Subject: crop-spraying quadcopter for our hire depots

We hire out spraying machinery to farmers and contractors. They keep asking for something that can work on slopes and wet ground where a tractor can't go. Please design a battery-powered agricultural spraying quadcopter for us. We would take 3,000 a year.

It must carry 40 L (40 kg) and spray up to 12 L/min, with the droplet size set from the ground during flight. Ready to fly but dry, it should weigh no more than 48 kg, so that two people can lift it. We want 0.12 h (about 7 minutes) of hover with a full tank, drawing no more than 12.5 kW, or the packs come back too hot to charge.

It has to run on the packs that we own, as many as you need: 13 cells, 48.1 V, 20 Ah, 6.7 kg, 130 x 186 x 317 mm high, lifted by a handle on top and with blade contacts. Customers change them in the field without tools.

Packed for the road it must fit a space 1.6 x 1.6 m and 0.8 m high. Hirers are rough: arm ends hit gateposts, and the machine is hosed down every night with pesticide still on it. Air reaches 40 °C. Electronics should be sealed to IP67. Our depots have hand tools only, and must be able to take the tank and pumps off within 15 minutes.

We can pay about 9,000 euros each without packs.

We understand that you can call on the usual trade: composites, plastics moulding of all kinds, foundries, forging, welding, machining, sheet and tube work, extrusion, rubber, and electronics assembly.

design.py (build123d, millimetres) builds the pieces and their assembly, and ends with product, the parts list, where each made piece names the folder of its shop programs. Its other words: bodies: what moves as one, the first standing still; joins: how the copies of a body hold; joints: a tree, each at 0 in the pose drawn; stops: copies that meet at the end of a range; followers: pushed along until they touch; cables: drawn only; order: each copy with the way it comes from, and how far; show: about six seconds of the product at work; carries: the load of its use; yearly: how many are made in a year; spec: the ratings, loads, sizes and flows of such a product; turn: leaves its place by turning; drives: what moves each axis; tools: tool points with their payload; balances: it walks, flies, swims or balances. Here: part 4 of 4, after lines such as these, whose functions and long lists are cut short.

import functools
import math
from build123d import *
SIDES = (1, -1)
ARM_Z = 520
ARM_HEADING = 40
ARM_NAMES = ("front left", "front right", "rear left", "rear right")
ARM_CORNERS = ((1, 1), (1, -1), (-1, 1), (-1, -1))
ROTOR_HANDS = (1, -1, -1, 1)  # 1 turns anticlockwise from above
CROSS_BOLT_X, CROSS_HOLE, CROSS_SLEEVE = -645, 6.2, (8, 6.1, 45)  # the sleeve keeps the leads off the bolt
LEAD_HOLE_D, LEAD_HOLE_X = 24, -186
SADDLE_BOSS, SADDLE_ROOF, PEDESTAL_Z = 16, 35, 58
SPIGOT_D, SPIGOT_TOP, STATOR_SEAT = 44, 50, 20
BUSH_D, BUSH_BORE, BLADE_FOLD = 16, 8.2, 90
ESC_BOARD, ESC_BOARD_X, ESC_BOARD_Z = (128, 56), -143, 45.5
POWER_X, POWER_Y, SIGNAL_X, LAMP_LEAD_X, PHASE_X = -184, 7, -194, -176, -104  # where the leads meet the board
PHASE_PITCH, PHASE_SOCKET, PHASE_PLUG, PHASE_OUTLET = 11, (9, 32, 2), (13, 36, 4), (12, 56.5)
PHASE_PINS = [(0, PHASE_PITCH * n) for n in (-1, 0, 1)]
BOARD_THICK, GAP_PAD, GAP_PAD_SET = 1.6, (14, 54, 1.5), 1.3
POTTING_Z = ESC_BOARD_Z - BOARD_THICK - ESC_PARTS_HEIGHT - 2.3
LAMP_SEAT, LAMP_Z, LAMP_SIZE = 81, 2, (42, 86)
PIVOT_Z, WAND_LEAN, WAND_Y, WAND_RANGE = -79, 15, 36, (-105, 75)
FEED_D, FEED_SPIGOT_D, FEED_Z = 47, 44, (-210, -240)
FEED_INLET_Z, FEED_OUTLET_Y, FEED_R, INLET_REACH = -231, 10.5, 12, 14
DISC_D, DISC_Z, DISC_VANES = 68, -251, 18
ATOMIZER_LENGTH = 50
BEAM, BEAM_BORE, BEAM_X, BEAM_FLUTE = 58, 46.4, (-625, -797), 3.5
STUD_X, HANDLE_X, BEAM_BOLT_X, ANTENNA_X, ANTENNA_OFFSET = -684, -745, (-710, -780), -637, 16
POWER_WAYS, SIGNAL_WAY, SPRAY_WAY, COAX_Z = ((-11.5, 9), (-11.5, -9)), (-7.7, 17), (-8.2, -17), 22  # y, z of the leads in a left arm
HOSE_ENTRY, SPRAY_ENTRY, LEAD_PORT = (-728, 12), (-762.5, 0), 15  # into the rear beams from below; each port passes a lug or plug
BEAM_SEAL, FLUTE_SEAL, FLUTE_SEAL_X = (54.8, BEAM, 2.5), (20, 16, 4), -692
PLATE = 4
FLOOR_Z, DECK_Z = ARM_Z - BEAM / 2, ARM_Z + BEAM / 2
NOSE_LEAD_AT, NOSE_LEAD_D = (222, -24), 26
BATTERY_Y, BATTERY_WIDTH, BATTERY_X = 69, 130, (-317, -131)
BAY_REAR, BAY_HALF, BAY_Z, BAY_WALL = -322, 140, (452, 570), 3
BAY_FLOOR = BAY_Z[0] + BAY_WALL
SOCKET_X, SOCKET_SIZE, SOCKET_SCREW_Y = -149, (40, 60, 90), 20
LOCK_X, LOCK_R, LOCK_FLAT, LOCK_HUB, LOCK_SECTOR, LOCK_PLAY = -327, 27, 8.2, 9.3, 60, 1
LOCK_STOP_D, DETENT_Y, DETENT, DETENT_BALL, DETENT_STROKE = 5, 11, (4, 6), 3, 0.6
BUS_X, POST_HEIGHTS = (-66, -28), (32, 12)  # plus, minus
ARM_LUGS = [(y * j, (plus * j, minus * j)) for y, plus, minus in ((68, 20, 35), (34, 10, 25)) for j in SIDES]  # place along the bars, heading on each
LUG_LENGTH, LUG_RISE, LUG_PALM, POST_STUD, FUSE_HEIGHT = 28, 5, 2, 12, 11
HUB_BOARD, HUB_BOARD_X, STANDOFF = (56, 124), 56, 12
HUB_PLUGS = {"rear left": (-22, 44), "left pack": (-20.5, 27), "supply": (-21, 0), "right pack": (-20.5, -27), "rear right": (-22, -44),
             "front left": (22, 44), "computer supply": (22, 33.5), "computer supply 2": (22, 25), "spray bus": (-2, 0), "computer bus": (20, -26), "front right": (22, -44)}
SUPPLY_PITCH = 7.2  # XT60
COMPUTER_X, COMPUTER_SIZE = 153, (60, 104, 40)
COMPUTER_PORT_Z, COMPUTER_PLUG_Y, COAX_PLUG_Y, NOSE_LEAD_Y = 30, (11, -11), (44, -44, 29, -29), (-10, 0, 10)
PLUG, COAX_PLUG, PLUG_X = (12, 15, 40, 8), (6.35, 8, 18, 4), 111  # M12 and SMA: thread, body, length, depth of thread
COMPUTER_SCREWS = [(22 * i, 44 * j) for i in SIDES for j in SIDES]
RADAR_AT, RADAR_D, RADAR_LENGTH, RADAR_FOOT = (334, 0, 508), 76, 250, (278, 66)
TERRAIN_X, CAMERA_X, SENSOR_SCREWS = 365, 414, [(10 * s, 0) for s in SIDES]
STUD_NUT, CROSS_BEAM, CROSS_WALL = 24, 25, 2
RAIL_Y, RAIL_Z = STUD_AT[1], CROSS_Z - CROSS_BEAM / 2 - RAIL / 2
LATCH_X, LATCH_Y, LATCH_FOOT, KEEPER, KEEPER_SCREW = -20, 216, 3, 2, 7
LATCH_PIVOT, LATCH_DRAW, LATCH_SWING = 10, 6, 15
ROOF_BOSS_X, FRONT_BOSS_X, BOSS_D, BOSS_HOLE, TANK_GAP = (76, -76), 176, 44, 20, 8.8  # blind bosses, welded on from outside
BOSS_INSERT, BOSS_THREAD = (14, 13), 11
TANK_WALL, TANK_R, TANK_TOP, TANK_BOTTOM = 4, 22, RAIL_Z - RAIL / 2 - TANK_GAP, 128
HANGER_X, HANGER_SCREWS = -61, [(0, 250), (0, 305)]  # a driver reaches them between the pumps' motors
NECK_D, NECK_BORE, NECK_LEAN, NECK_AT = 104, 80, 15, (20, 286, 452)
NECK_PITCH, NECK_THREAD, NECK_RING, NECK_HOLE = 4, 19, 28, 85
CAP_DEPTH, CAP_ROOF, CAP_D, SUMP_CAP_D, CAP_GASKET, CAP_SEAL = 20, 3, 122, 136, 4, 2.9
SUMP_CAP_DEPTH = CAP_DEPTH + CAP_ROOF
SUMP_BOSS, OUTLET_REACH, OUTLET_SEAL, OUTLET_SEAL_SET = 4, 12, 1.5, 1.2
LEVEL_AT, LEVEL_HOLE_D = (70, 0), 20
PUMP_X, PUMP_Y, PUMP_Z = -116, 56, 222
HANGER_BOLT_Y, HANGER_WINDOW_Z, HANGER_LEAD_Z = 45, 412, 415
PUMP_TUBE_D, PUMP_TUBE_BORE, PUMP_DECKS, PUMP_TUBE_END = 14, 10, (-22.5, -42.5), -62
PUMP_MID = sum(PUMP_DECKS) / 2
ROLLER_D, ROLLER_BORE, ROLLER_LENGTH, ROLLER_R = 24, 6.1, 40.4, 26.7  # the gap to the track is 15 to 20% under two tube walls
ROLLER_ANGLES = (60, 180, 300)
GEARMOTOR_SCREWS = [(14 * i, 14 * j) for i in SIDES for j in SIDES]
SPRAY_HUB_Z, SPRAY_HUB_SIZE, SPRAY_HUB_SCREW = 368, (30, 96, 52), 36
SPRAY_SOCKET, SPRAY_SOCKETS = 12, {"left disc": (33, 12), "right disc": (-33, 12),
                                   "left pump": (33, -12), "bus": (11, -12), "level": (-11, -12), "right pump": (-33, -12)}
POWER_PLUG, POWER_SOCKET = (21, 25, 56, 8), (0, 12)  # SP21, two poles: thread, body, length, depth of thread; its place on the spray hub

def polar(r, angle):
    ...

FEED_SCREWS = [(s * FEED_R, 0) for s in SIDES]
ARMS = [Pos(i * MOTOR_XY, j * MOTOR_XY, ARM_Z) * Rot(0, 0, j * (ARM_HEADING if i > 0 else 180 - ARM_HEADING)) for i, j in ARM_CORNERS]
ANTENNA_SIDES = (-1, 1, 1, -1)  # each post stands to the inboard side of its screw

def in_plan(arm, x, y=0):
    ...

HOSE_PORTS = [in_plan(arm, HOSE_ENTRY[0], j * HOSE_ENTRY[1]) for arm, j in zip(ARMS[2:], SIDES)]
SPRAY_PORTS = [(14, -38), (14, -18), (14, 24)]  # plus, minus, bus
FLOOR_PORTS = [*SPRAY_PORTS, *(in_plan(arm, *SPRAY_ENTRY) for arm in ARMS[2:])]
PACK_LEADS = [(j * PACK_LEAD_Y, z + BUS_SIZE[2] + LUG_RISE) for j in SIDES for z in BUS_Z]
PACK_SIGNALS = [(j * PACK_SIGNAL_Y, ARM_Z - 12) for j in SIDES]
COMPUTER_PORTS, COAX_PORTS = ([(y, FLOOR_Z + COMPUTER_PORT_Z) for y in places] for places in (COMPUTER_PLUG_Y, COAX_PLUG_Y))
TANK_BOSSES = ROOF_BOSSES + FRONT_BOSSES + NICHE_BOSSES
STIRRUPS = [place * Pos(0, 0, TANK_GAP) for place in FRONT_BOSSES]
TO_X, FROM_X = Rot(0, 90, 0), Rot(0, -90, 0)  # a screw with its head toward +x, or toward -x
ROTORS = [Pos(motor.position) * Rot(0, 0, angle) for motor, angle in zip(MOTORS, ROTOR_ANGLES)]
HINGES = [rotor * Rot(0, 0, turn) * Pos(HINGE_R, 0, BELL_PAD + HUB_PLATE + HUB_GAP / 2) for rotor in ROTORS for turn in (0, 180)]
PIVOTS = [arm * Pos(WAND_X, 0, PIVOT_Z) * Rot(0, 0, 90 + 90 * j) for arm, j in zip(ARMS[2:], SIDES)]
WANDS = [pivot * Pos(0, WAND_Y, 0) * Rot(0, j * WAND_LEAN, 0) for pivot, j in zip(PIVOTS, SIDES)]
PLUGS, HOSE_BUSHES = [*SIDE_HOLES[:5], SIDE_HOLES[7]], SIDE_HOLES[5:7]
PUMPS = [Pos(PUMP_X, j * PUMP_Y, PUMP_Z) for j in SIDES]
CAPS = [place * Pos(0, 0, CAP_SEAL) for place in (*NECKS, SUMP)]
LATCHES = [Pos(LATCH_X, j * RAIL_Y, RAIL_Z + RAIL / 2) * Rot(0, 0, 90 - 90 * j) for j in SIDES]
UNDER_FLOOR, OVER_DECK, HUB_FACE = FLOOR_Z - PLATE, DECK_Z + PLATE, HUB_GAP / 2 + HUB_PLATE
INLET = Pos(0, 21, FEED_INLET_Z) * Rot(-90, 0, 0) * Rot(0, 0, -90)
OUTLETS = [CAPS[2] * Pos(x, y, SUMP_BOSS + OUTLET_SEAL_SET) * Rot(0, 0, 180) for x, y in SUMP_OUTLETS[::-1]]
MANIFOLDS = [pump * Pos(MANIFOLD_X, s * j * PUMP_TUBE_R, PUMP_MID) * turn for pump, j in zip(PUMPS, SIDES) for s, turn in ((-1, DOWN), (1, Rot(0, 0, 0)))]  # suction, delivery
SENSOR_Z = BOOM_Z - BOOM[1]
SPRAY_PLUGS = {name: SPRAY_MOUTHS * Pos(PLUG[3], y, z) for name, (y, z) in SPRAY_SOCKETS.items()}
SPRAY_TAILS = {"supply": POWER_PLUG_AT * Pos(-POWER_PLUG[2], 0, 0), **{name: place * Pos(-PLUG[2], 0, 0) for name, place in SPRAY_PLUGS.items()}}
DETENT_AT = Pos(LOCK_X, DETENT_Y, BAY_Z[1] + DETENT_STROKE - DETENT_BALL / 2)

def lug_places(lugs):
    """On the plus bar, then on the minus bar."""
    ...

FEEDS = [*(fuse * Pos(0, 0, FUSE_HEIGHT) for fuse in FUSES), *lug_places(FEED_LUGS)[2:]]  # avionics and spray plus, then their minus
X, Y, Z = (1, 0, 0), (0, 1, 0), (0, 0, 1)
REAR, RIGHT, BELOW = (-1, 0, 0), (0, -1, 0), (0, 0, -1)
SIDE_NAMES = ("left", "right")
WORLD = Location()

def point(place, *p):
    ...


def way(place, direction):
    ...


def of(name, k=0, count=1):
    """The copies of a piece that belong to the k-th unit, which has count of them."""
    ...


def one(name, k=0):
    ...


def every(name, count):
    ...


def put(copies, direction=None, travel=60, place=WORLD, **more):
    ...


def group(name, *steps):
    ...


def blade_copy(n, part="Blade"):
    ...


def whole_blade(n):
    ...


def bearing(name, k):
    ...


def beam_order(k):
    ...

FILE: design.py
def arm_order(k):
    arm = ARMS[k]
    screws = of("Cradle screw", k, 4)
    return [
        group(f"bell {k + 1}", put(one("Motor bell", k)), put(one("Magnet ring", k), BELOW)),
        group(f"motor {k + 1}", put(one("Motor base", k)), put(bearing("Motor bearing", 2 * k + 1), BELOW), put([one("Outer spacer", k), one("Inner spacer", k)], BELOW),
              put(bearing("Motor bearing", 2 * k), BELOW), put(one("Stator", k), Z), put(f"@bell {k + 1}", Z), put(one("Motor shaft", k), Z, 90), put(one("Shaft washer", k), BELOW),
              put(one("Shaft screw", k), BELOW), put(one("Bearing wave washer", k), BELOW), put(one("Motor saddle", k), BELOW), put(of("Motor screw", k, 4), BELOW, 80)),
        group(f"bridge {k + 1}", put(one("Controller board", k)), put(one("Phase socket", k), Z)),
        group(f"controller {k + 1}", put(one("Controller case", k)), put(of("Gap pad", k, 2), BELOW), put(f"@bridge {k + 1}", BELOW), put(of("Board screw", k, 4), BELOW),
              put(one("Potting", k), in_place="poured")),
        group(f"arm {k + 1}", put(one("Arm tube", k)), put(one("Arm grommet", k), Z), put(one("Guard back", k), X, place=arm), put(one("Saddle cap", k), BELOW), put(f"@motor {k + 1}", Z, 80),
              *[put(of(name, k - 2, count), BELOW, 90) for name, count in (("Wand bracket", 1), ("Limiter", 4), ("Clamp washer", 4)) if k > 1], put(of("Clamp bolt", k, 4), BELOW, 130),
              put(f"@controller {k + 1}", (-0.02, 0, 1), 140, arm), put(one("Controller cradle", k), BELOW), put(screws[:2], Y, place=arm), put(screws[2:], RIGHT, place=arm),
              put(one("Phase plug", k), Z), put(one("End guard", k), X, place=arm), put(one("Lamp", k), X, place=arm), put(of("Lamp screw", k, 4), X, place=arm),
              put(one("Root collar", k), REAR, 110, arm), put(one("Cross sleeve", k), Y, place=arm)),
        put(f"@arm {k + 1}", X, 60, arm), put(one("Cross bolt", k), RIGHT, 65, arm), put(one("Cross nut", k), Y, 20, arm),
        put(one("Pinch bolt", k), Z), put(one("Pinch nut", k), BELOW, 30),
        *[put(of("Collar screw", 2 * k + n, 2), path=[[70 * v for v in way(arm, toward)] for toward in (X, (0, s, 0))]) for n, s in enumerate(SIDES)],
        *[put(one("Arm lug", n), path=[[0, 0, 10], [0, -16 * ARM_CORNERS[k][1], 0], [0, 0, 70]]) if k < 2 else put(one("Arm lug", n), Z, 70) for n in (k + 4, k)],
        put([one("Lug screw", n) for n in (k + 4, k)], Z, 70)]


def propeller_order(k):
    pair, washers, plates = (2 * k, 2 * k + 1), of("Blade washer", k, 4), of("Hub plate", k, 2)
    return [
        *[group(f"moulded blade {n + 1}", put(blade_copy(n, "Spar")), put(blade_copy(n), Z)) for n in pair],
        group(f"propeller {k + 1}", put(plates[0]), put([one("Hub block", k), *of("Blade bush", k, 2)], Z), put(washers[::2], Z), *[put(f"@moulded blade {n + 1}", Z) for n in pair],
              put(washers[1::2], Z), put(plates[1], Z), put(of("Hub pin", k, 2), Z), put(of("Blade bolt", k, 2), Z), put(of("Blade nut", k, 2), BELOW)),
        put(f"@propeller {k + 1}", Z), put(of("Hub screw", k, 4), Z)]


def wand_order(k):
    wand, screws = WANDS[k], of("Wand screw", k, 4)
    return [
        group(f"atomizer {k + 1}", put(one("Feed cover", k)), put(bearing("Disc bearing", k), BELOW, place=wand), put([one("Atomizer motor", k), one("Atomizer shaft", k)], Z, place=wand),
              put(of("Atomizer screw", k, 2), BELOW, place=wand), put(one("Atomizer disc", k), BELOW, place=wand), put(one("Disc screw", k), BELOW, place=wand)),
        group(f"wand {k + 1}", put(one("Wand tube", k)), put(one("Wand knuckle", k), Z, place=wand), put(one("Nozzle housing", k), BELOW, place=wand), put(f"@atomizer {k + 1}", BELOW, place=wand),
              put([*screws[:2], one("Nozzle screw", 2 * k)], Y, 30, wand), put([*screws[2:], one("Nozzle screw", 2 * k + 1)], RIGHT, 30, wand),
              put(one("Inlet elbow", k), Y, place=wand), put(one("Pivot bolt", k), Y, 90, wand), put(one("Friction washer", k), RIGHT, place=wand)),
        put(f"@wand {k + 1}", Y, 80, wand), put(one("Keyed washer", k), RIGHT, 30, wand), put(one("Clamp knob", k), RIGHT, 30, wand)]


def pump_order(k):
    """Each tube is led in at one slot, and the turning rotor draws it round to the other."""
    return [
        put([one("Gearmotor", k), one("Gearmotor shaft", k)], Z, 75), put(one("Pump case", k), BELOW, 80), put(of("Gearmotor screw", k, 4), BELOW, 80),
        put(f"@pump rotor {k + 1}", BELOW, 80), *[put(tube, in_place="threaded") for tube in of("Pump tube", k, 2)],
        put(of("Tube clamp", k, 4), REAR), put(of("Manifold", k, 2), REAR), put(f"@pump lid {k + 1}", BELOW), put(of("Pump screw", k, 3), BELOW)]


def gear_order(k):
    name = SIDE_NAMES[k]
    return group(f"gear {k + 1}", put(one("Side rail", k)), put(f"Rear {name} leg-1", REAR, 180), put(one("Leg coupler", k), X, 80), put(f"Front {name} leg-1", X, 220),
                 put(of("Leg bolt", k, 2), Z), put(of("Leg nut", k, 2), BELOW),
                 *[put([one(part, k), one(part, k + 2)], BELOW, 170) for part in ("Module washer", "Rail bolt")],
                 put([one("Latch body", k), one("Latch bail", k)], Z), put(of("Latch screw", k, 4), Z))


def pump_groups(k):
    upper, lower = of("Roller carrier", k, 2)
    return [
        group(f"pump rotor {k + 1}", put(upper), put(of("Roller pin", k, 3), BELOW), put(of("Pump roller", k, 3), BELOW), put(lower, BELOW)),
        group(f"pump lid {k + 1}", put(one("Pump lid", k)), put(bearing("Pump bearing", k), Z), put(one("Bearing plate", k), Z), put(one("Plate screw", k), Z))]


def cable(d, finish, *stretches):
    """Each stretch is a body, a place on it, and points with their directions, in that place's coordinates."""
    return {"d": d, "finish": finish, "through": [[body, point(place, *p), way(place, toward)] for body, place, *spots in stretches for p, toward in spots]}


def along_arm(j, y, z, aside=0):
    """Through the beam's seal, and beside the sleeves that cross it."""
    return [((x, j * (y - aside * (x == STUD_X)), z), X) for x in (BEAM_X[1] - BEAM_SEAL[2], BEAM_X[1] + 5, STUD_X, BEAM_X[0])]


def lug_end(lug):
    return "frame", lug, ((LUG_LENGTH, 0, LUG_RISE), X)


def hub_plug(name):
    x, y = HUB_PLUGS[name]
    return "frame", Pos(HUB_BOARD_X + x, y, FLOOR_Z + STANDOFF + BOARD_THICK), ((0, 0, 8), Z), ((0, 0, 20), Z)


def spray_plug(name, y=0):
    return "frame", SPRAY_TAILS[name], ((0, y, 0), REAR)


def up_through_floor(x, y):
    return [((x, y, z), Z) for z in (UNDER_FLOOR - 4, FLOOR_Z)]


def power_lead(k, pole):
    """16 mm2, from its lug on the busbar through the arm into the controller's potting. A rear arm's leads pass under the front arm's."""
    (i, j), side, (y, z) = ARM_CORNERS[k], SIDES[pole], POWER_WAYS[pole]
    turn = [((27, 80 * j, ARM_Z + z - 9), (0, j, 0)), ((17, 102 * j, ARM_Z + z - 9), (*polar(1, j * (180 - ARM_HEADING)), 0))] if i < 0 else []
    return cable(8.5, (RED, BLACK_LEAD)[pole], lug_end(lug_places(ARM_LUGS)[4 * pole + k]), ("frame", WORLD, *turn),
                 ("frame", ARMS[k], *along_arm(j, y, z), ((-480, 4.5 * side, z / 2 - 5), X), ((-340, 4.5 * side, -10), X), ((POWER_X - 34, 4.5 * side, -10), X),
                  ((POWER_X, 4.5 * side, 22), Z), ((POWER_X, POWER_Y * side, POTTING_Z), Z), ((POWER_X, POWER_Y * side, UNDER_BOARD), Z)))


def arm_cables(k):
    arm, (i, j), s = ARMS[k], ARM_CORNERS[k], ANTENNA_SIDES[k]
    coax_y, coax_z = COAX_PORTS[k]
    signal_turn = [((64, 50 * j, 539), (-1, 0.4 * j, 0)), ((8, 86 * j, 538), (0, j, 0))] if i > 0 else [((33, 60 * j, 543.5), (-0.1, j, 0)), ((12, 101 * j, 542), (-1, 0.9 * j, 0))]
    coax_turn = ((22, 90 * j, 547), (0.3, -j, 0)) if i > 0 else ((0, 80 * j, 547), (1, -0.6 * j, 0))
    return [
        power_lead(k, 0), power_lead(k, 1),
        cable(4, SIGNAL, hub_plug(ARM_NAMES[k]), ("frame", WORLD, *signal_turn),
              ("frame", arm, *along_arm(j, *SIGNAL_WAY, aside=0.5), ((SIGNAL_X - 16, 0, 7), X), ((SIGNAL_X, 0, 22), Z), ((SIGNAL_X, 0, UNDER_BOARD), Z))),
        *[cable(6, BLACK_LEAD, ("frame", arm, ((PHASE_X + PHASE_OUTLET[0], y, PHASE_OUTLET[1]), X), ((-55, 0.58 * y, PEDESTAL_Z), X), ((-33, 0.58 * y, PEDESTAL_Z + STATOR_SEAT + 1), Z)))
          for _, y in PHASE_PINS],
        cable(4, SIGNAL, ("frame", arm, ((LAMP_LEAD_X, 0, UNDER_BOARD), BELOW), ((LEAD_HOLE_X + 8.3, 0, 23), BELOW), ((LEAD_HOLE_X + 24, 0, 6), X),
                          ((-80, 0, -13), X), ((0, 0, -13), X), ((LAMP_SEAT - 10, 0, 0), X))),
        cable(2, BLACK_LEAD, ("frame", arm, *[((ANTENNA_X, s * ANTENNA_OFFSET, BEAM / 2 + z), BELOW) for z in (PLATE, -2)],
                              *[((x, s * ANTENNA_OFFSET, COAX_Z), REAR) for x in (ANTENNA_X - 9, STUD_X, BEAM_X[1] - BEAM_SEAL[2])]),
              ("frame", WORLD, coax_turn, ((72, coax_y + 24 * j, 547), (1, -j, 0)), ((86, coax_y, coax_z + 8), BELOW), ((PLUG_X - COAX_PLUG[2], coax_y, coax_z), X)))]


def spray_cables(k):
    name, j, arm, pivot, wand = SIDE_NAMES[k], SIDES[k], ARMS[2 + k], PIVOTS[k], WANDS[k]
    suction, delivery = MANIFOLDS[2 * k:2 * k + 2]
    leaves, bows, returns = ((2 * j, 26, 1.5 - PIVOT_Z), Y), ((0, 76, 2), (0, 0.1, -1)), ((0, 66, -88), BELOW)
    return [
        cable(12, HOSE, ("frame", OUTLETS[k], ((24, 0, OUTLET_REACH), X)), ("frame", WORLD, ((-130, j * 22, 98), (-1, 0, 0.25))), ("frame", suction, ((0, 0, 36), BELOW))),
        cable(12, HOSE, ("frame", delivery, ((0, 0, 36), Z)),
              ("frame", WORLD, ((-162, 95 * j, 300), (0.55, 0.1 * j, 1)), ((-113, 116 * j, 385), (0.6, 0.5 * j, 1)), *up_through_floor(*HOSE_PORTS[k])),
              ("frame", arm, ((STUD_X, 12.4 * j, 8), (1, 0, 0.1)), ((CROSS_BOLT_X, 10 * j, 10.5), X), ((-400, 10 * j, 10.5), X)),
              ("frame", pivot, ((210 * j, -14.8, 1 - PIVOT_Z), (-j, 0, 0)), ((44 * j, -14.8, -PIVOT_Z), (-j, 0, 0)), leaves)),
        cable(12, RED, ("frame", pivot, leaves, ((2 * j, 38, 1.2 - PIVOT_Z), (0, 1, -0.1)), ((0, 69, 46), (0, 0.25, -1)), bows), (f"{name} wand", wand, returns, ((0, 21 + INLET_REACH, FEED_INLET_Z + 24), BELOW))),
        cable(4, BLACK_LEAD, spray_plug(f"{name} disc"), ("frame", WORLD, ((-155, 46 * j, 398), (0, 0.8 * j, 1)), ((-115, 85 * j, 420), (1, 0.7 * j, 0.1)), *up_through_floor(*in_plan(arm, *SPRAY_ENTRY))),
              ("frame", arm, ((SPRAY_ENTRY[0] + 11, -5.5 * j, SPRAY_WAY[1] + 0.5), (1, -0.4 * j, 0)), *[((x, j * SPRAY_WAY[0], SPRAY_WAY[1]), X) for x in (HANDLE_X + 6, BEAM_X[0])]),
              ("frame", pivot, ((220 * j, 15, -PIVOT_Z - 9), (-j, 0, 0)), ((130 * j, 14, -PIVOT_Z - 4), (-j, 0, 0)), ((16 * j, 2, -PIVOT_Z - 8.5), (-j, 0, 0)),
               *[((-4.5 * j, y, -PIVOT_Z - 4), Y) for y in (21, 39)], ((-10 * j, 64, 30), BELOW)),
              (f"{name} wand", wand, ((0, 20, -2), (0, -1, -0.8)), ((0, 0, -28), BELOW), ((0, 0, -100), BELOW), ((0, 0, FEED_Z[0] + ATOMIZER_LENGTH), BELOW))),
        cable(6, BLACK_LEAD, spray_plug(f"{name} pump"), ("frame", WORLD, ((-163, 32 * j, 330), BELOW), ((PUMP_X - 22, j * (PUMP_Y - 9.6), PUMP_Z + 80), (0.92, 0.4 * j, 0)))),
        *[cable(9.6, finish, ("frame", WORLD, ((SOCKET_X + SOCKET_SIZE[0] / 2, y, z), X), ((x - LUG_LENGTH, y, z), X))) for finish, x, (y, z) in zip((RED, BLACK_LEAD), BUS_X, PACK_LEADS[2 * k:])],
        cable(4, SIGNAL, hub_plug(f"{name} pack"), ("frame", WORLD, ((22, 29 * j, 537.5), (-1, 0.15 * j, 0)), ((9, 31 * j, 524), BELOW), ((9, 31 * j, 510), BELOW), ((-4, 33 * j, 497), (-1, 0.15 * j, 0)),
                                                    ((-60, 58 * j, 497), (-1, 0.7 * j, 0)), ((-110, *PACK_SIGNALS[k]), REAR), ((SOCKET_X + SOCKET_SIZE[0] / 2, *PACK_SIGNALS[k]), REAR)))]


def over_spray_hub(name, y=0):
    """From a plug round to the bracket's window, and through it."""
    rise = HANGER_LEAD_Z - SPRAY_TAILS[name].position.Z
    window = HANGER_X + 3 - SPRAY_TAILS[name].position.X
    return *spray_plug(name, y), ((-rise / 2, y, rise / 2), Z), ((0, y, rise), X), ((window, y, rise), X)


def to_lug(lug):
    return "frame", lug, ((LUG_LENGTH, 0, LUG_RISE), REAR)


def computer_lead(d, name, port, aside=0):
    """From the hub board round into one of the computer's plugs."""
    y, z = COMPUTER_PORTS[port]
    y += aside
    return cable(d, SIGNAL, hub_plug(name), ("frame", WORLD, ((62, 2 * y, z + 34), (-1, -0.02 * y, 0)), ((45, 1.3 * y, z + 17), BELOW), ((PLUG_X - PLUG[2] - 8, y, z), X), ((PLUG_X - PLUG[2], y, z), X)))


def nose_cable(y, *spots):
    x, middle = NOSE_LEAD_AT
    return cable(3, SIGNAL, ("frame", WORLD, ((COMPUTER_X + COMPUTER_SIZE[0] / 2 + 4, y, FLOOR_Z + COMPUTER_PORT_Z), X),
                             *[((x, middle + 0.6 * y, z), BELOW) for z in (FLOOR_Z + 4, UNDER_FLOOR)], *spots))


RED, BLACK_LEAD, SIGNAL, HOSE = "#c4202e plastic", "black rubber", "#3c3f44 plastic", "#d8c8a4 plastic"
UNDER_BOARD = ESC_BOARD_Z - BOARD_THICK
SUPPLY_X = HUB_BOARD_X + HUB_PLUGS["supply"][0]
CABLES = [
    *[lead for k in range(4) for lead in arm_cables(k)],
    *[lead for k in range(2) for lead in spray_cables(k)],
    cable(3.5, RED, lug_end(FEEDS[0]), ("frame", WORLD, ((20, 4, 548), X), *[((SUPPLY_X, SUPPLY_PITCH / 2, z), BELOW) for z in (533, 521)])),
    cable(3.5, BLACK_LEAD, lug_end(FEEDS[2]), ("frame", WORLD, ((12, 7, 525), (0, -0.5, 1)), ((12, 3, 534), (0, -0.4, 1)), ((23.5, -3, 545), (1, -0.15, 0)),
                                               *[((SUPPLY_X, -SUPPLY_PITCH / 2, z), BELOW) for z in (533, 521)])),
    computer_lead(3.5, "computer supply", 0, 1.8), computer_lead(3.5, "computer supply 2", 0, -1.8), computer_lead(5, "computer bus", 1),
    cable(4, RED, over_spray_hub("supply", -2.1), ("frame", WORLD, *up_through_floor(*SPRAY_PORTS[0]), ((14, -38, 520), Z), ((-8, -22, 544), (-1, 0.8, 0))), to_lug(FEEDS[1])),
    cable(4, BLACK_LEAD, over_spray_hub("supply", 2.1), ("frame", WORLD, *up_through_floor(*SPRAY_PORTS[1])), to_lug(FEEDS[3])),
    cable(4, SIGNAL, over_spray_hub("bus"), ("frame", WORLD, *up_through_floor(*SPRAY_PORTS[2]), ((15, 21, 532), Z), ((34, 8, 554), (1, -0.55, 0)),
                                             *[((HUB_BOARD_X + HUB_PLUGS["spray bus"][0], 0, z), BELOW) for z in (532, 513)])),
    cable(4, SIGNAL, over_spray_hub("level"), ("frame", WORLD, ((LEVEL_AT[0] - 16, 0, TANK_TOP + 9), X))),
    nose_cable(NOSE_LEAD_Y[0], ((260, -31, SENSOR_Z), (1, 0, -0.1)), ((CAMERA_X - 20, -33, SENSOR_Z - 12), X), ((CAMERA_X - 6, -20.4, SENSOR_Z - 12), Y)),
    nose_cable(NOSE_LEAD_Y[1], ((260, -18, SENSOR_Z), (1, 0.1, -0.2)), ((TERRAIN_X - 20.4, -12, SENSOR_Z - 12), X)),
    nose_cable(NOSE_LEAD_Y[2], ((244, -16, UNDER_FLOOR - 14), X), ((288, -14, UNDER_FLOOR - 10), X), ((RADAR_AT[0] - 27, -14, RADAR_AT[2] - 27), (1, 0, 0.5))),
]


def made(folder, material, finish, **more):
    return {"folder": folder, "material": material, "finish": finish, **more}


def bought(name, finish, material, grams, **more):
    return {"bought": name, "finish": finish, "material": material, "grams": grams, **more}


def threads(d, pitch, points, start, end, male=False, place=WORLD):
    return [{"male": male, "d": d, "pitch": pitch, "from": point(place, x, y, start), "to": point(place, x, y, end)} for x, y in points]


def socket_threads(plug, pitch, points, reach):
    """Of sockets that look to the rear, at points (y, z), from reach behind the unit's origin."""
    return threads(plug[0], pitch, [(z, y) for y, z in points], reach, reach + plug[3], True, FROM_X)


CENTRE = [(0, 0)]
BLACK, GREY, NYLON, ANODISED = "#1d1e21 paint", "#2e3032 paint", "#26272a plastic", "#1d1e21 anodised"
AL_BAR, AL_PROFILE, AL_SHEET, AL_CAST, FILLED = "aluminium 6061-T6", "aluminium 6063-T6", "aluminium 5052-H32", "aluminium A380", "PA6-GF30"
MOTOR_KIT = "frameless brushless outrunner motor kit 136 x 27, 78 rpm/V, 48 V 4000 W"
PACK = "smart lithium polymer battery pack 13S 48.1 V 20 Ah 962 Wh with BMS protection, thermistor, fuse and power switch"
ATOMIZER = "sealed brushless motor 32 x 50, 48 V 350 W, 16000 rpm, with driver"
GEARMOTOR = "sealed brushless geared motor 48 V 100 W, 10:1, with Hall sensors, IP67"
LATCH = "rotary draw latch with stainless wire bail"
PLUNGER = "press-in ball plunger 4 x 6 with its spring, 6 N"
SPIN_BOSS = "blind spin-weld boss with M8 insert"
STAINLESS = {"material": "stainless steel 304", "finish": "stainless steel"}

PATCHED = {  # screws in tapped holes
    "ISO7380 M3x6": ["Board screw", "Hub board screw"], "ISO7380 M3x8": ["Disc screw", "Standoff screw"], "ISO7380 M3x10": ["Nozzle screw"],
    "ISO7380 M4x6": ["Keeper screw"], "ISO7380 M4x8": ["Cowl screw"], "ISO7380 M4x12": ["Gearmotor screw", "Keel screw"], "ISO7380 M4x16": ["Boom screw", "Sensor screw"],
    "ISO7380 M4x10": ["Floor screw", "Deck screw", "Hood screw", "Cradle screw", "Socket screw", "Unit screw", "Spray hub screw", "Latch screw"],
    "ISO7380 M5x8": ["Lug screw"], "ISO7380 M5x10": ["Insulator screw"], "ISO7380 M5x20": ["Fuse screw"],
    "ISO7380 M6x12": ["Bay bolt"], "ISO7380 M6x35": ["Hub screw"], "ISO7380 M6x45": ["Clamp bolt"],
    "ISO7380 M8x12": ["Stirrup screw", "Niche screw"], "ISO7380 M8x20": ["Shaft screw"], "ISO7380 M8x40": ["Tank bolt"], "ISO4017 M8x70": ["Rail bolt"],
    "ISO4762 M3x35": ["Atomizer screw"], "ISO4762 M4x12": ["Antenna screw"], "ISO4762 M4x30": ["Keel bolt"], "ISO4762 M5x16": ["Collar screw"],
    "ISO4762 M6x16": ["Motor screw"], "ISO4762 M6x75": ["Handle bolt"], "ISO4762 M8x75": ["Module bolt"]}
STANDARD = {
    **{f"{size} with locking patch": names for size, names in PATCHED.items()},
    "ISO7380 M6x16": ["Bracket bolt"], "ISO7380 M6x50": ["Stirrup bolt"], "ISO7380 M6x60": ["Cross bolt"], "ISO7380 M8x35": ["Blade bolt"],
    "ISO4762 M5x25": ["Pinch bolt"], "ISO4762 M6x45": ["Leg bolt"], "ISO4762 M6x75": ["Beam bolt"],
    "ISO7040 M5": ["Pinch nut", "Insulator nut"], "ISO7040 M6": ["Beam nut", "Cross nut", "Leg nut", "Bracket nut", "Stirrup nut"],
    "ISO7040 M8": ["Blade nut"], "ISO4035 M12": ["Outlet nut"],
    "ISO7089 M6": ["Clamp washer"], "ISO7089 M8": ["Niche washer"],
    "TAPPING 2.9x9.5": ["Plate screw", "Wand screw"], "TAPPING 3.5x13": ["Pump screw"], "TAPPING 3.5x16": ["Lamp screw"],
    "INSERT M6x10": ["Handle insert", "Lock insert"], "ISO2338 6x50": ["Roller pin"],
    "BEARING 6003": ["Motor bearing outer", "Motor bearing inner"], "BEARING 686": ["Disc bearing outer", "Disc bearing inner"], "BEARING 6800": ["Pump bearing outer", "Pump bearing inner"]}
ROTOR_PARTS = {"Motor bell": 1, "Magnet ring": 1, "Motor shaft": 1, "Shaft washer": 1, "Shaft screw": 1, "Inner spacer": 1, "Motor bearing inner": 2, "Hub plate": 2, "Hub block": 1,
               "Hub screw": 4, "Hub pin": 2, "Blade bush": 2, "Blade washer": 4, "Blade bolt": 2, "Blade nut": 2}
WAND_PARTS = {"Wand knuckle": 1, "Pivot bolt": 1, "Keyed washer": 1, "Clamp knob": 1, "Wand tube": 1, "Wand screw": 4, "Nozzle housing": 1, "Nozzle screw": 2, "Feed cover": 1, "Inlet elbow": 1,
              "Atomizer motor": 1, "Atomizer screw": 2, "Disc bearing outer": 1}
DISC_PARTS = {"Atomizer shaft": 1, "Atomizer disc": 1, "Disc screw": 1, "Disc bearing inner": 1}
CAP_PARTS = {"Filler cap": 1, "Air valve": 1, "Cap gasket": 1}
PACK_PARTS = {"Battery case": 1, "Battery head": 1, "Battery boot": 1}
PUMP_PARTS = {"Gearmotor shaft": 1, "Roller carrier": 2, "Roller pin": 3, "Pump bearing inner": 1}


def members(parts, k):
    return [copy for name, count in parts.items() for copy in of(name, k, count)]


def joint(name, on, place, axis=Z, kind="hinge", **more):
    return {"name": name, "type": kind, "on": on, "moves": name, "at": [round(v, 3) for v in place.position], "axis": way(place, axis), **more}


def running(rotors, pumps=0, discs_turned=0):
    """Turns of the rotors, the pumps with their rollers, and the atomizer discs."""
    return {**{f"{name} rotor": 360 * rotors * hand for name, hand in zip(ARM_NAMES, ROTOR_HANDS)},
            **{f"{name} pump": 360 * pumps * j for name, j in zip(SIDE_NAMES, SIDES)}, **{f"{name} disc": -360 * discs_turned for name in SIDE_NAMES},
            **{f"roller {n + 1}": -3 * 360 * pumps * SIDES[n // 3] for n in range(6)}}


product = {
    "name": "Agricultural spraying quadcopter, 40 L",
    "yearly": 3000,
    "pieces": {
        "Floor plate": made("floor_plate", AL_SHEET, ANODISED),
        "Deck plate": made("deck_plate", AL_SHEET, ANODISED),
        "Keel": made("keel", AL_BAR, ANODISED),
        "Sensor boom": made("sensor_boom", AL_BAR, ANODISED),
        "Root beam": made("root_beam", AL_PROFILE, ANODISED),
        "Bolt sleeve": made("bolt_sleeve", AL_BAR, "aluminium"),
        "Module sleeve": made("module_sleeve", AL_BAR, "aluminium"),
        "Beam seal": made("beam_seal", "rubber EPDM", "black rubber"),
        "Flute seal": made("flute_seal", "foam", "black rubber"),  # closed-cell EPDM
        "Front bulkhead": made("front_bulkhead", AL_PROFILE, ANODISED),
        "Rear bulkhead": made("rear_bulkhead", AL_PROFILE, ANODISED),
        "Root collar": made("root_collar", AL_CAST, GREY),
        "Handle": made("handle", FILLED, NYLON),
        "Hood": made("hood", "ASA", NYLON),
        "Hood gasket": made("hood_gasket", "foam", "black rubber"),  # closed-cell EPDM
        "Nose cowl": made("nose_cowl", "ASA", NYLON),
        "Arm tube": made("arm_tube", AL_BAR, ANODISED),
        "Motor saddle": made("motor_saddle", AL_CAST, GREY),
        "Saddle cap": made("saddle_cap", AL_CAST, GREY),
        "Guard back": made("guard_back", FILLED, NYLON),
        "End guard": made("end_guard", "ASA", "#d5232e plastic"),
        "Controller case": made("controller_case", AL_CAST, GREY),
        "Controller cradle": made("controller_cradle", AL_PROFILE, ANODISED),
        "Controller board": made("controller_board", "FR4", "green plastic"),
        "Gap pad": made("gap_pad", "silicone", "grey plastic"),
        "Motor base": made("motor_base", AL_CAST, BLACK),
        "Motor bell": made("motor_bell", AL_CAST, BLACK),
        "Motor shaft": made("motor_shaft", "stainless steel 303", "stainless steel"),
        "Outer spacer": made("outer_spacer", AL_BAR, "aluminium"),
        "Inner spacer": made("inner_spacer", AL_BAR, "aluminium"),
        "Hub plate": made("hub_plate", AL_BAR, ANODISED),
        "Hub block": made("hub_block", AL_BAR, ANODISED),
        "Blade CCW": made("blade_ccw", FILLED, "#19191c plastic"),
        "Blade CW": made("blade_cw", FILLED, "#19191c plastic"),
        "Spar CCW": made("spar_ccw", FILLED, "#19191c plastic"),
        "Spar CW": made("spar_cw", FILLED, "#19191c plastic"),
        "Blade bush": made("blade_bush", "stainless steel 303", "stainless steel"),
        "Wand bracket": made("wand_bracket", FILLED, NYLON),
        "Wand knuckle": made("wand_knuckle", FILLED, NYLON),
        "Wand tube": made("wand_tube", AL_BAR, ANODISED),
        "Nozzle housing": made("nozzle_housing", FILLED, NYLON),
        "Feed cover": made("feed_cover", AL_BAR, ANODISED),
        "Atomizer disc": made("atomizer_disc", "acetal (POM)", "black plastic"),
        "Battery bay": made("battery_bay", FILLED, NYLON),
        "Battery lock": made("battery_lock", FILLED, NYLON),
        "Busbar": made("busbar", "copper", "#c8551e paint"),
        "Hub board": made("hub_board", "FR4", "green plastic"),
        "Side rail": made("side_rail", AL_PROFILE, ANODISED),
        "Crush sleeve": made("crush_sleeve", AL_BAR, "aluminium"),
        "Cross beam": made("cross_beam", AL_PROFILE, ANODISED),
        "Front left leg": made("front_left_leg", AL_BAR, ANODISED),
        "Front right leg": made("front_right_leg", AL_BAR, ANODISED),
        "Rear left leg": made("rear_left_leg", AL_BAR, ANODISED),
        "Rear right leg": made("rear_right_leg", AL_BAR, ANODISED),
        "Leg coupler": made("leg_coupler", AL_BAR, ANODISED),
        "Tank": made("tank", "HDPE", "#e3d5b4 plastic"),
        "Tank stirrup": made("tank_stirrup", AL_PROFILE, ANODISED),
        "Neck ring": made("neck_ring", "HDPE", "#e3d5b4 plastic", threads=threads(NECK_D, NECK_PITCH, CENTRE, -1, -NECK_THREAD, True)),
        "Filler cap": made("filler_cap", "PP", "#3a3a36 plastic", threads=threads(NECK_D, NECK_PITCH, CENTRE, -CAP_DEPTH, -5)),
        "Sump cap": made("sump_cap", "PP", NYLON, threads=threads(NECK_D, NECK_PITCH, CENTRE, -SUMP_CAP_DEPTH, -5)),  # unscrews with the hoses on; it has no joint
        "Outlet plate": made("outlet_plate", "PP", NYLON),
        "Cap gasket": made("cap_gasket", "foam", "black rubber"),  # closed-cell FKM
        "Pump bracket": made("pump_bracket", AL_SHEET, BLACK),
        "Pump case": made("pump_case", FILLED, NYLON),
        "Pump lid": made("pump_lid", FILLED, NYLON),
        "Bearing plate": made("bearing_plate", "PET", "#8a5a2b plastic"),
        "Roller carrier": made("roller_carrier", FILLED, NYLON),
        "Pump roller": made("pump_roller", "acetal (POM)", "white plastic"),

        "Stator": bought(MOTOR_KIT, "copper", "electrical steel M270-35A", 1050),
        "Magnet ring": bought(MOTOR_KIT, BLACK, "mild steel S235", 480),
        "Battery case": bought(PACK, "#c9c6bd paint", "aluminium", 5270),
        "Battery boot": bought(PACK, "#2b2724 plastic", "PC", 130),
        "Battery head": bought(PACK, NYLON, "PC", 1300),
        "Battery socket": bought("sealed blade battery connector socket 60 V 400 A with precharge and signal pins, IP67, with a loose push-on cap", "black plastic", "PBT-GF30", 130,
                                 threads=threads(4, 0.7, [(0, s * SOCKET_SCREW_Y) for s in SIDES], 0, 10)),
        "Atomizer motor": bought(ATOMIZER, "aluminium", "aluminium", 150, threads=threads(3, 0.5, FEED_SCREWS, 0, 6)),
        "Atomizer shaft": bought(ATOMIZER, "stainless steel", "stainless steel 304", 12, threads=threads(3, 0.5, CENTRE, DISC_Z + 2 - FEED_Z[0], DISC_Z + 10 - FEED_Z[0])),
        "Gearmotor": bought(GEARMOTOR, BLACK, "aluminium", 380, threads=threads(4, 0.7, GEARMOTOR_SCREWS, 0, 10)),
        "Gearmotor shaft": bought(GEARMOTOR, "stainless steel", "stainless steel 420", 60),
        "Flight computer": bought("sealed flight computer 12 V 15 W with two damped IMUs, barometer, RTK receiver and radio", GREY, "aluminium", 380,
                                  threads=threads(4, 0.7, COMPUTER_SCREWS, 0, 10) + socket_threads(PLUG, 1, [(y, COMPUTER_PORT_Z) for y in COMPUTER_PLUG_Y], COMPUTER_X - PLUG_X)
                                  + socket_threads(COAX_PLUG, 0.7, [(y, COMPUTER_PORT_Z) for y in COAX_PLUG_Y], COMPUTER_X - PLUG_X)),
        "Forward radar": bought("sealed scanning obstacle radar 12 V 6 W, 40 m, IP67", "#23222b plastic", "PC", 420,
                                threads=threads(4, 0.7, [(RADAR_FOOT[0] - RADAR_AT[0], j * RADAR_FOOT[1]) for j in SIDES], FLOOR_Z - RADAR_AT[2], FLOOR_Z - RADAR_AT[2] + 10)),
        "Terrain radar": bought("sealed terrain radar 12 V 2 W, IP67", "black plastic", "PC", 60, threads=threads(4, 0.7, SENSOR_SCREWS, 0, -10)),
        "Camera": bought("sealed pilot camera 12 V 2 W, IP67", "black plastic", "PC", 55, threads=threads(4, 0.7, SENSOR_SCREWS, 0, -10)),
        "Spray hub": bought("sealed four-channel CAN motor driver 48 V 30 A with two-pole SP21 power inlet", NYLON, "PC", 200,
                            threads=threads(4, 0.7, [(0, j * SPRAY_HUB_SCREW) for j in SIDES], 0, -10, place=TO_X)
                            + socket_threads(PLUG, 1, SPRAY_SOCKETS.values(), SPRAY_HUB_SIZE[0] + SPRAY_SOCKET - PLUG[3])
                            + socket_threads(POWER_PLUG, 1, [POWER_SOCKET], SPRAY_HUB_SIZE[0] + SPRAY_SOCKET - POWER_PLUG[3])),
        "Spray power plug": bought("sealed keyed two-pole SP21 cable plug 30 A, IP68, female contacts for 4 mm2, two-hole seal for 4 mm leads", "black plastic", "PA6", 25,
                                   threads=threads(POWER_PLUG[0], 1, CENTRE, 0, POWER_PLUG[3])),
        **{name: bought("sealed keyed M12 cable plug", "black plastic", "PA6", 12, threads=threads(PLUG[0], 1, CENTRE, 0, PLUG[3])) for name in ("Computer plug", "Spray plug")},
        "Coax plug": bought("sealed SMA cable plug, IP67", "brass", "brass C360", 3, threads=threads(COAX_PLUG[0], 0.7, CENTRE, 0, COAX_PLUG[3])),
        "Phase socket": bought("sealed three-pole board socket, 5 mm contacts, 120 A", "black plastic", "PA6", 12),
        "Phase plug": bought("sealed three-pole latching plug, 5 mm contacts, 120 A", "black plastic", "PA6", 14),
        "Potting": bought("heat-conducting silicone potting compound", "black rubber", "silicone", 100),
        "Level sensor": bought("capacitive level sensor probe 5 V, 260 mm", "black plastic", "PP", 60),
        "RTK antenna": bought("helical GNSS antenna", NYLON, "ASA", 35),
        "Radio antenna": bought("2.4 GHz antenna", NYLON, "ASA", 25),
        "Lamp": bought("sealed LED navigation lamp 12 V 1 W", "#c8404a plastic", "PC", 22),
        **{name: bought(f"busbar insulator post M5 x {height}, male and female", "#a3261f plastic", "bakelite", grams,
                        threads=threads(5, 0.8, CENTRE, 0, 7) + threads(5, 0.8, CENTRE, height, height + POST_STUD, True))
           for name, height, grams in zip(("Tall insulator", "Insulator"), POST_HEIGHTS, (14, 8))},
        "Terminal fuse": bought("bolt-on terminal fuse 58 V 30 A", "black plastic", "bakelite", 14),
        "Fuse washer": bought("insulating washer 5.3 x 12 x 2", "#a3261f plastic", "FR4", 0.3),
        "Arm lug": bought("tinned ring terminal lug 16 mm2 M5", "zinc steel", "copper", 6),
        "Pack lug": bought("tinned ring terminal lug 25 mm2 M5", "zinc steel", "copper", 9),
        "Hub lug": bought("insulated ring terminal lug 4 mm2 M6", "zinc steel", "copper", 2),
        "Standoff": bought("hexagon spacer M3 x 12", "brass", "brass C360", 2, threads=threads(3, 0.5, CENTRE, 0, STANDOFF)),
        **{name: bought(size, "black rubber", "rubber EPDM", grams) for name, size, grams in (
            ("Cowl grommet", "cable grommet 23 x 26", 2), ("Arm grommet", "cable grommet for a 24 mm hole", 1), ("Hose grommet", "long cable grommet for a 20 mm hole", 2),
            ("Blanking plug", "blanking plug for a 20 mm hole", 2), ("Nose grommet", "cable grommet 12 x 15", 1), ("Riser grommet", "cable grommet 12 x 15", 1),
            ("Lead grommet", "cable grommet 9.6 x 15", 1), ("Signal grommet", "cable grommet 4 x 15", 1.5), ("Floor grommet", "cable grommet 4 x 15", 1.5),
            ("Antenna grommet", "cable grommet 6.4 x 9", 0.4), ("Coax grommet", "cable grommet 2.4 x 5", 0.1), ("Window grommet", "oval cable grommet for a 30 x 84 slot", 2))},
        "Cross sleeve": bought("glass epoxy sleeve 6.1 x 8", "#b9b27a plastic", "FR4", 2),
        "Hub pin": bought("ISO 8752 spring pin 5 x 24", "stainless steel", "stainless spring steel 301", 2.4),
        "Bearing wave washer": bought("bearing preload wave washer 30 x 34.6, 100 N at 0.5 mm", "stainless steel", "stainless spring steel 301", 1),
        "Pivot bolt": bought("hexagon hinge bolt M8 x 60 with a flat", "stainless steel", "stainless steel 304", 28, threads=threads(8, 1.25, CENTRE, -30, -60, True)),
        "Keyed washer": bought("D-hole washer 8 x 22 x 2", "stainless steel", "stainless steel 304", 5),
        "Bay nut": bought("DIN 557 square nut M6", "stainless steel", "stainless steel 304", 3, threads=threads(6, 1, CENTRE, 0, 5)),
        "Detent body": bought(PLUNGER, "stainless steel", "stainless steel 303", 0.3),
        "Detent ball": bought(PLUNGER, "stainless steel", "stainless steel 420", 0.1),
        "Sensor seal": bought("tank grommet 13 x 20", "black rubber", "rubber FKM", 2),
        "Blade washer": bought("PTFE friction washer 16.2 x 40 x 1", "black plastic", "PTFE", 2.5),
        "Friction washer": bought("rubber friction washer 8.4 x 44 x 1", "black rubber", "rubber EPDM", 2),
        "Module washer": bought("DIN 9021 wide washer M8", "stainless steel", "stainless steel 304", 6),
        "Shaft washer": bought("DIN 7349 washer M8", "stainless steel", "stainless steel 304", 9),
        "Wave washer": bought("wave spring washer 8.4 x 15, 30 N at 0.7 mm", "stainless steel", "stainless spring steel 301", 0.3),
        "Limiter": bought("compression limiter sleeve 6.3 x 9 x 4", "stainless steel", "stainless steel 304", 1),
        "Clamp knob": bought("wing knob with M8 bush", NYLON, FILLED, 16, threads=threads(8, 1.25, CENTRE, 0, 12)),
        "Lock screw": bought("ISO 7379 shoulder screw 8 x 10, M6", "stainless steel", "stainless steel 304", 12, threads=threads(6, 1, CENTRE, 0, -9.5, True)),
        "Coupling nut": bought("DIN 6334 coupling nut M8", "stainless steel", "stainless steel 304", 18, threads=threads(8, 1.25, CENTRE, 0, STUD_NUT)),
        "Tank boss": bought(SPIN_BOSS, "#e3d5b4 plastic", "HDPE", 10),
        "Tank insert": bought(SPIN_BOSS, "stainless steel", "stainless steel 304", 13, threads=threads(8, 1.25, CENTRE, TANK_GAP, TANK_GAP - BOSS_THREAD)),
        "Latch body": bought(LATCH, NYLON, FILLED, 35),  # its wing and the cam that lifts the bail are drawn as one piece with it
        "Latch bail": bought(LATCH, "stainless steel", "stainless steel 304", 28),
        "Latch keeper": bought("keeper plate for a draw latch", "stainless steel", "stainless steel 304", 16),
        "Air valve": bought("snap-in duckbill air inlet valve for an 8 mm hole", "black rubber", "rubber FKM", 1),
        "Strainer": bought("hat strainer, 50 mesh", "stainless steel", "stainless steel 316", 20),
        "Inlet elbow": bought("swivel elbow M8 with thread sealant, union nut for 8 x 12 hose", "stainless steel", "stainless steel 316", 24, threads=threads(8, 1.25, CENTRE, 0, -8, True)),
        "Outlet elbow": bought("bulkhead swivel elbow M12, union nut for 8 x 12 hose", "black plastic", "PP", 6, threads=threads(12, 1.75, CENTRE, 0, -12, True)),
        "Outlet seal": bought("sealing washer 12 x 19 x 1.5", "black rubber", "rubber FKM", 0.5),
        "Manifold": bought("F fitting, two 10 mm barbs, union nut for 8 x 12 hose", "black plastic", "PP", 8),
        "Pump tube": bought("peristaltic pump tube 10 x 14", "#d9c79a plastic", "silicone", 20, tube=PUMP_TUBE_D),
        "Tube clamp": bought("ear clamp hose clip 14 mm", "stainless steel", "stainless steel 304", 3),
        **{name: {"bought": size, **({} if size.startswith(("BEARING", "INSERT")) else STAINLESS)} for size, names in STANDARD.items() for name in names},
    },
    "bodies": {
        "frame": ["Floor plate-1"],
        **{f"{name} rotor": members(ROTOR_PARTS, k) for k, name in enumerate(ARM_NAMES)},
        **{f"blade {n + 1}": whole_blade(n) for n in range(8)},
        **{f"{name} {what}": members(parts, k) for k, name in enumerate(SIDE_NAMES) for what, parts in (
            ("wand", WAND_PARTS), ("disc", DISC_PARTS), ("pump", PUMP_PARTS), ("battery", PACK_PARTS), ("cap", CAP_PARTS), ("latch", {"Latch bail": 1}))},
        **{f"roller {n + 1}": [one("Pump roller", n)] for n in range(6)},
        "lock": ["Battery lock-1"],
        "detent": ["Detent ball-1"],
    },
    "joins": [
        *[[one(a, k), one(b, k), how] for k in range(4) for a, b, how in (
            ("Arm tube", "Root collar", "clamp"), ("Arm tube", "Motor saddle", "clamp"), ("Stator", "Motor base", "glue"), ("Magnet ring", "Motor bell", "glue"),
            ("Beam seal", "Root beam", "glue"), ("Flute seal", "Root beam", "glue"), ("Potting", "Controller case", "glue"),
            ("Phase socket", "Controller board", "solder"), ("Phase plug", "Phase socket", "snap"))],
        *[[one("Hub pin", n), one("Hub block", n // 2), "press"] for n in range(8)],
        *[[*whole_blade(n), "overmould"] for n in range(8)],
        *[[one("Motor bearing outer", n), one("Motor base", n // 2), "press"] for n in range(8)],  # between the base's shoulder and the saddle
        *[[one(a, k), one(b, k), how] for k in range(2) for a, b, how in (
            ("Disc bearing outer", "Feed cover", "glue"), ("Disc bearing inner", "Atomizer shaft", "press"), ("Cap gasket", "Filler cap", "press"))],
        *[[part, "Outlet plate-1", "press"] for part in ("Cap gasket-3", "Strainer-1")],
        *[[pin, carrier, "press"] for k in range(2) for pin in of("Roller pin", k, 3) for carrier in of("Roller carrier", k, 2)],
        ["Detent body-1", "Battery bay-1", "press"],
        *[[one("Handle insert", k), one("Handle", k % 2), "press"] for k in range(4)],  # knurled and melted in
        ["Lock insert-1", "Battery bay-1", "press"],  # knurled and melted in
        *[[fitting, "Tank-1", "weld"] for fitting in (*every("Neck ring", 3), *every("Tank boss", len(TANK_BOSSES)))],
        *[[one("Tube clamp", n), one("Pump tube", n // 2), "crimp"] for n in range(8)],
        *[[fitting, tube, "press"] for k in range(2) for fitting in of("Manifold", k, 2) for tube in of("Pump tube", k, 2)],  # the barbs are drawn plain
        ["Level sensor-1", "Sensor seal-1", "press"],
    ],
    "joints": [
        *[joint(f"{name} rotor", "frame", place) for name, place in zip(ARM_NAMES, ROTORS)],
        *[joint(f"blade {n + 1}", f"{ARM_NAMES[n // 2]} rotor", place, range=[-BLADE_FOLD, BLADE_FOLD], holds_by=[one("Blade washer", 2 * n), blade_copy(n)]) for n, place in enumerate(HINGES)],
        *[joint(f"{name} wand", "frame", WANDS[k], (0, SIDES[k], 0), range=list(WAND_RANGE), holds_by=[one("Friction washer", k), one("Wand knuckle", k)]) for k, name in enumerate(SIDE_NAMES)],
        *[joint(f"{name} disc", f"{name} wand", place * Pos(0, 0, FEED_Z[1])) for name, place in zip(SIDE_NAMES, WANDS)],
        *[joint(f"{name} pump", "frame", place) for name, place in zip(SIDE_NAMES, PUMPS)],
        *[joint(f"roller {n + 1}", f"{SIDE_NAMES[n // 3]} pump", PUMPS[n // 3] * Pos(*polar(ROLLER_R, ROLLER_ANGLES[n % 3]), PUMP_MID)) for n in range(6)],  # free: the tubes roll them
        joint("lock", "frame", Pos(LOCK_X, 0, BAY_Z[1]), range=[0, 180], holds_by=["Wave washer-1", "Battery lock-1"]),
        joint("detent", "frame", DETENT_AT, kind="slide", range=[-DETENT_STROKE - 0.2, 0]),
        *[joint(f"{name} latch", "frame", place * Pos(0, LATCH_Y - RAIL_Y, LATCH_PIVOT), kind="turn-slide", about=way(place, REAR), range={"slide": [0, LATCH_DRAW], "turn": [0, LATCH_SWING]},
                after={f"{name} latch.slide": LATCH_DRAW}, holds_by=[one("Latch body", k), one("Latch bail", k)]) for k, (name, place) in enumerate(zip(SIDE_NAMES, LATCHES))],
        *[joint(f"{name} battery", "frame", Pos(SOCKET_X, j * BATTERY_Y, BAY_FLOOR), kind="slide", range=[0, 280], comes_out=True, holds_by="hand", after={"lock": 180}) for name, j in zip(SIDE_NAMES, SIDES)],
        *[joint(f"{name} cap", "frame", place, kind="screw", pitch=NECK_PITCH, range=[0, 1620], comes_out=True) for name, place in zip(SIDE_NAMES, CAPS)],
    ],
    "stops": [
        *[{"joint": f"{name} wand", "at": angle, "between": [one("Wand knuckle", k), one("Wand bracket", k)]} for k, name in enumerate(SIDE_NAMES) for angle in WAND_RANGE],
        *[{"joint": "lock", "at": angle, "between": ["Battery lock-1", "Battery bay-1"]} for angle in (0, 180)],
    ],
    "followers": [{"joint": "detent", "between": ["Detent ball-1", "Battery lock-1"], "toward": 1}],
    "drives": [
        *[{"joint": f"{name} rotor", "by": [one("Stator", k), one("Magnet ring", k)], "rated": 15, "peak": 26, "speed": 17400} for k, name in enumerate(ARM_NAMES)],
        *[{"joint": f"{name} pump", "by": [one("Gearmotor", k), one("Gearmotor shaft", k)], "rated": 3, "peak": 6, "speed": 1800} for k, name in enumerate(SIDE_NAMES)],
        *[{"joint": f"{name} disc", "by": [one("Atomizer motor", k), one("Atomizer shaft", k)], "rated": 0.2, "peak": 0.4, "speed": 96000} for k, name in enumerate(SIDE_NAMES)],
    ],
    "tools": [{"on": "Tank-1", "at": [48, 0, 272], "payload_kg": 40}],
    "balances": True,
    #   Spray: its own 30 A fuse on the plus bar -> 4 mm2 pair (24 A at full load on low packs) -> two-pole SP21 power plug (30 A) -> spray hub (30 A).
    #     Its M12 plugs: two atomizer motors (9.2 A each, on L-coded 16 A contacts), two pump gearmotors with Hall sensors (2.6 A each), the 5 V level sensor and the bus.
    #   Avionics: its own 30 A fuse on the plus bar -> 4 mm2 pair -> XT60 plug (30 A) -> hub board.
    # 12 V, 4 A from either of the hub board's two separately fused converters -> flight computer and the packs' BMS. Each controller makes its own 12 V for gates and lamp.
    #   The flight computer draws 2.4 A through two 0.34 mm2 pairs, each on a 3 A plug. It feeds both radars and the camera, and takes the four antennas by coax.
    # Commands: one CAN bus for the four controllers, with a PWM line to each as its backup; a second CAN bus for the packs and the spray hub.
    # Stop: the button on each pack opens its output and so cuts all drives; loss of link stops the pumps and lands the aircraft.
    "cables": CABLES,
    "order": [
        put("Floor plate-1"), put([*every("Floor grommet", len(FLOOR_PORTS)), *every("Riser grommet", 2)], BELOW), put("Cowl grommet-1", Z), put("Keel-1", BELOW), put(every("Keel screw", 5), Z),
        put([*every("Tall insulator", 2), *every("Insulator", 2)], Z), put(every("Insulator screw", 4), BELOW), put(every("Busbar", 2), Z), put(every("Insulator nut", 4), Z),
        group("bay", put("Battery bay-1"), put("Lock insert-1", Z), put(["Detent body-1", "Detent ball-1"], Z), put(every("Battery socket", 2), Z, 130), put(every("Socket screw", 4), BELOW),
              put("Rear bulkhead-1", X), put(every("Bay nut", 6), REAR, 30), put(every("Bay bolt", 6), X), put([*every("Lead grommet", 4), *every("Signal grommet", 2)], X, 30)),
        put("@bay", REAR), put("Front bulkhead-1", Z), put([*every("Floor screw", 8), *every("Keel bolt", 2)], BELOW), put([*every("Nose grommet", 2), *every("Antenna grommet", 4)], X, 30),
        put(every("Pack lug", 4), Z), put(of("Lug screw", 2, 4), Z), *[step for k in range(4) for step in beam_order(k)],
        put(every("Standoff", 6), Z, 70), put(every("Standoff screw", 6), BELOW), put("Hub board-1", Z), put(every("Hub board screw", 6), Z),
        put("Flight computer-1", path=[[25, 0, 0], [0, 0, 90]]), put([*every("Computer plug", 2), *every("Coax plug", 4)], path=[[-10, 0, 0], [0, 0, 60]]),
        put("Deck plate-1", Z), put([*every("Deck screw", 10), *every("Beam bolt", 8)], Z, 80), put(every("Beam nut", 8), BELOW),
        *[step for k in range(2) for step in (group(f"handle {k + 1}", put(one("Handle", k)), put([one("Handle insert", k), one("Handle insert", k + 2)], BELOW)), put(f"@handle {k + 1}", Z))],
        put(every("Handle bolt", 4), BELOW, 80),
        put("Forward radar-1", Z, 90), put(every("Unit screw", 6), BELOW),
        group("sensors", put("Sensor boom-1"), put(["Terrain radar-1", "Camera-1"], BELOW), put(every("Sensor screw", 4), Z)), put("@sensors", BELOW), put(every("Boom screw", 2), BELOW),
        put("Nose cowl-1", Z, 70), put(every("Cowl screw", 4), Z, 70), put([*every("RTK antenna", 2), *every("Radio antenna", 2)], Z), put(every("Antenna screw", 4), Z, 120),
        *[step for k in range(4) for step in arm_order(k)],
        put(every("Terminal fuse", 2), Z), put(every("Hub lug", 4), Z, 70), put(every("Fuse washer", 2), Z), put([*every("Fuse screw", 2), *of("Lug screw", 6, 2)], Z, 70),
        *[put(one(name, n), Z, 30, place) for name, places in (("Blanking plug", PLUGS), ("Hose grommet", HOSE_BUSHES)) for n, place in enumerate(places)],
        put("Hood gasket-1", Z, 100), put("Hood-1", Z, 100), put(every("Hood screw", 6), Z, 100),
        *pump_groups(0), *pump_groups(1),
        group("pumps", put("Pump bracket-1"), put("Window grommet-1", X), *pump_order(0), *pump_order(1), put("Spray hub-1", REAR, 100), put(every("Spray hub screw", 2), X),
              put(every("Spray plug", len(SPRAY_PLUGS)), REAR), put("Spray power plug-1", REAR)),
        *[group(f"cap {k + 1}", put(one("Filler cap", k)), put(one("Air valve", k), Z, place=CAPS[k]), put(one("Cap gasket", k), BELOW, place=CAPS[k])) for k in range(2)],
        group("outlet", put("Outlet plate-1"), put(every("Outlet seal", 2), BELOW), put(every("Outlet elbow", 2), BELOW), put(every("Outlet nut", 2), Z), put("Cap gasket-3", Z), put("Strainer-1", Z)),
        group("tank", put("Tank-1"), *[put(one("Neck ring", k), Z, place=place) for k, place in enumerate(CAPS)],
              *[put([one("Tank boss", n), one("Tank insert", n)], Z, place=place) for n, place in enumerate(TANK_BOSSES)],
              *[put(every(name, 2), Z, place=STIRRUPS[0]) for name in ("Tank stirrup", "Stirrup screw")],
              put("Sensor seal-1", Z), put("Level sensor-1", Z, 280), put("@outlet", BELOW), put("Sump cap-1", BELOW)),
        gear_order(0), gear_order(1),
        group("module", put("@tank"), *[put(f"@gear {k + 1}", path=[[0, 0, 80], [0, 300 * j, 0]]) for k, j in enumerate(SIDES)],
              put(every("Tank bolt", 4), Z), *[put(one(name, k), (0, s * j, 0)) for k, j in enumerate(SIDES) for name, s in (("Stirrup bolt", 1), ("Stirrup nut", -1))],
              put("@pumps", REAR, 200), put(every("Niche washer", 2), REAR, 150), put(every("Niche screw", 2), REAR, 150),
              put(every("Crush sleeve", 4), Z, 140), put(every("Cross beam", 2), Z, 140), put(every("Coupling nut", 4), Z, 110),
              put(every("Bracket bolt", 2), Z), put(every("Bracket nut", 2), BELOW, 15)),
        put("@module", BELOW, 100), put(every("Module bolt", 4), Z, 90),
        *[put(one("Latch keeper", k), (0, j, 0), 45) for k, j in enumerate(SIDES)], put(every("Keeper screw", 4), Z),
        *[put(f"@cap {k + 1}", Z, 30, CAPS[k]) for k in range(2)],
        *[step for k in range(2) for step in wand_order(k)],
        *[step for k in range(4) for step in propeller_order(k)],
        *[put(members(PACK_PARTS, k), Z, 280) for k in range(2)],
        put("Battery lock-1", Z), put("Wave washer-1", Z), put("Lock screw-1", Z),
    ],
    "show": [
        {"move": {"left wand": -70, "right wand": -70}, "seconds": 0.7},
        {"move": {"left wand": 0, "right wand": 0}, "seconds": 0.7},
        {"light": True, "seconds": 0.3},
        {"move": running(1), "seconds": 1.3},
        {"move": running(7, 3, 10), "seconds": 3.5, "steady": True},
    ],
    "carries": [{"on": ["Tank-1"], "newtons": 392}],
    # The rating is that of the potted controllers, the sealed units and their plugs; gasket, seals and grommets keep spray out of the centre frame, and the arms drain
    "spec": {"grams": 48000, "size": [None, None, 685], "volts": 48.1, "watts": 12500, "run_hours": 0.12, "ip": 67,
             "flows": [{"of": "water", "bar": 1, "in": point(wand * INLET, 22, 0, INLET_REACH), "out": point(wand, 0, FEED_OUTLET_Y, FEED_Z[1] + 1), "bore": 4} for wand in WANDS]},
}
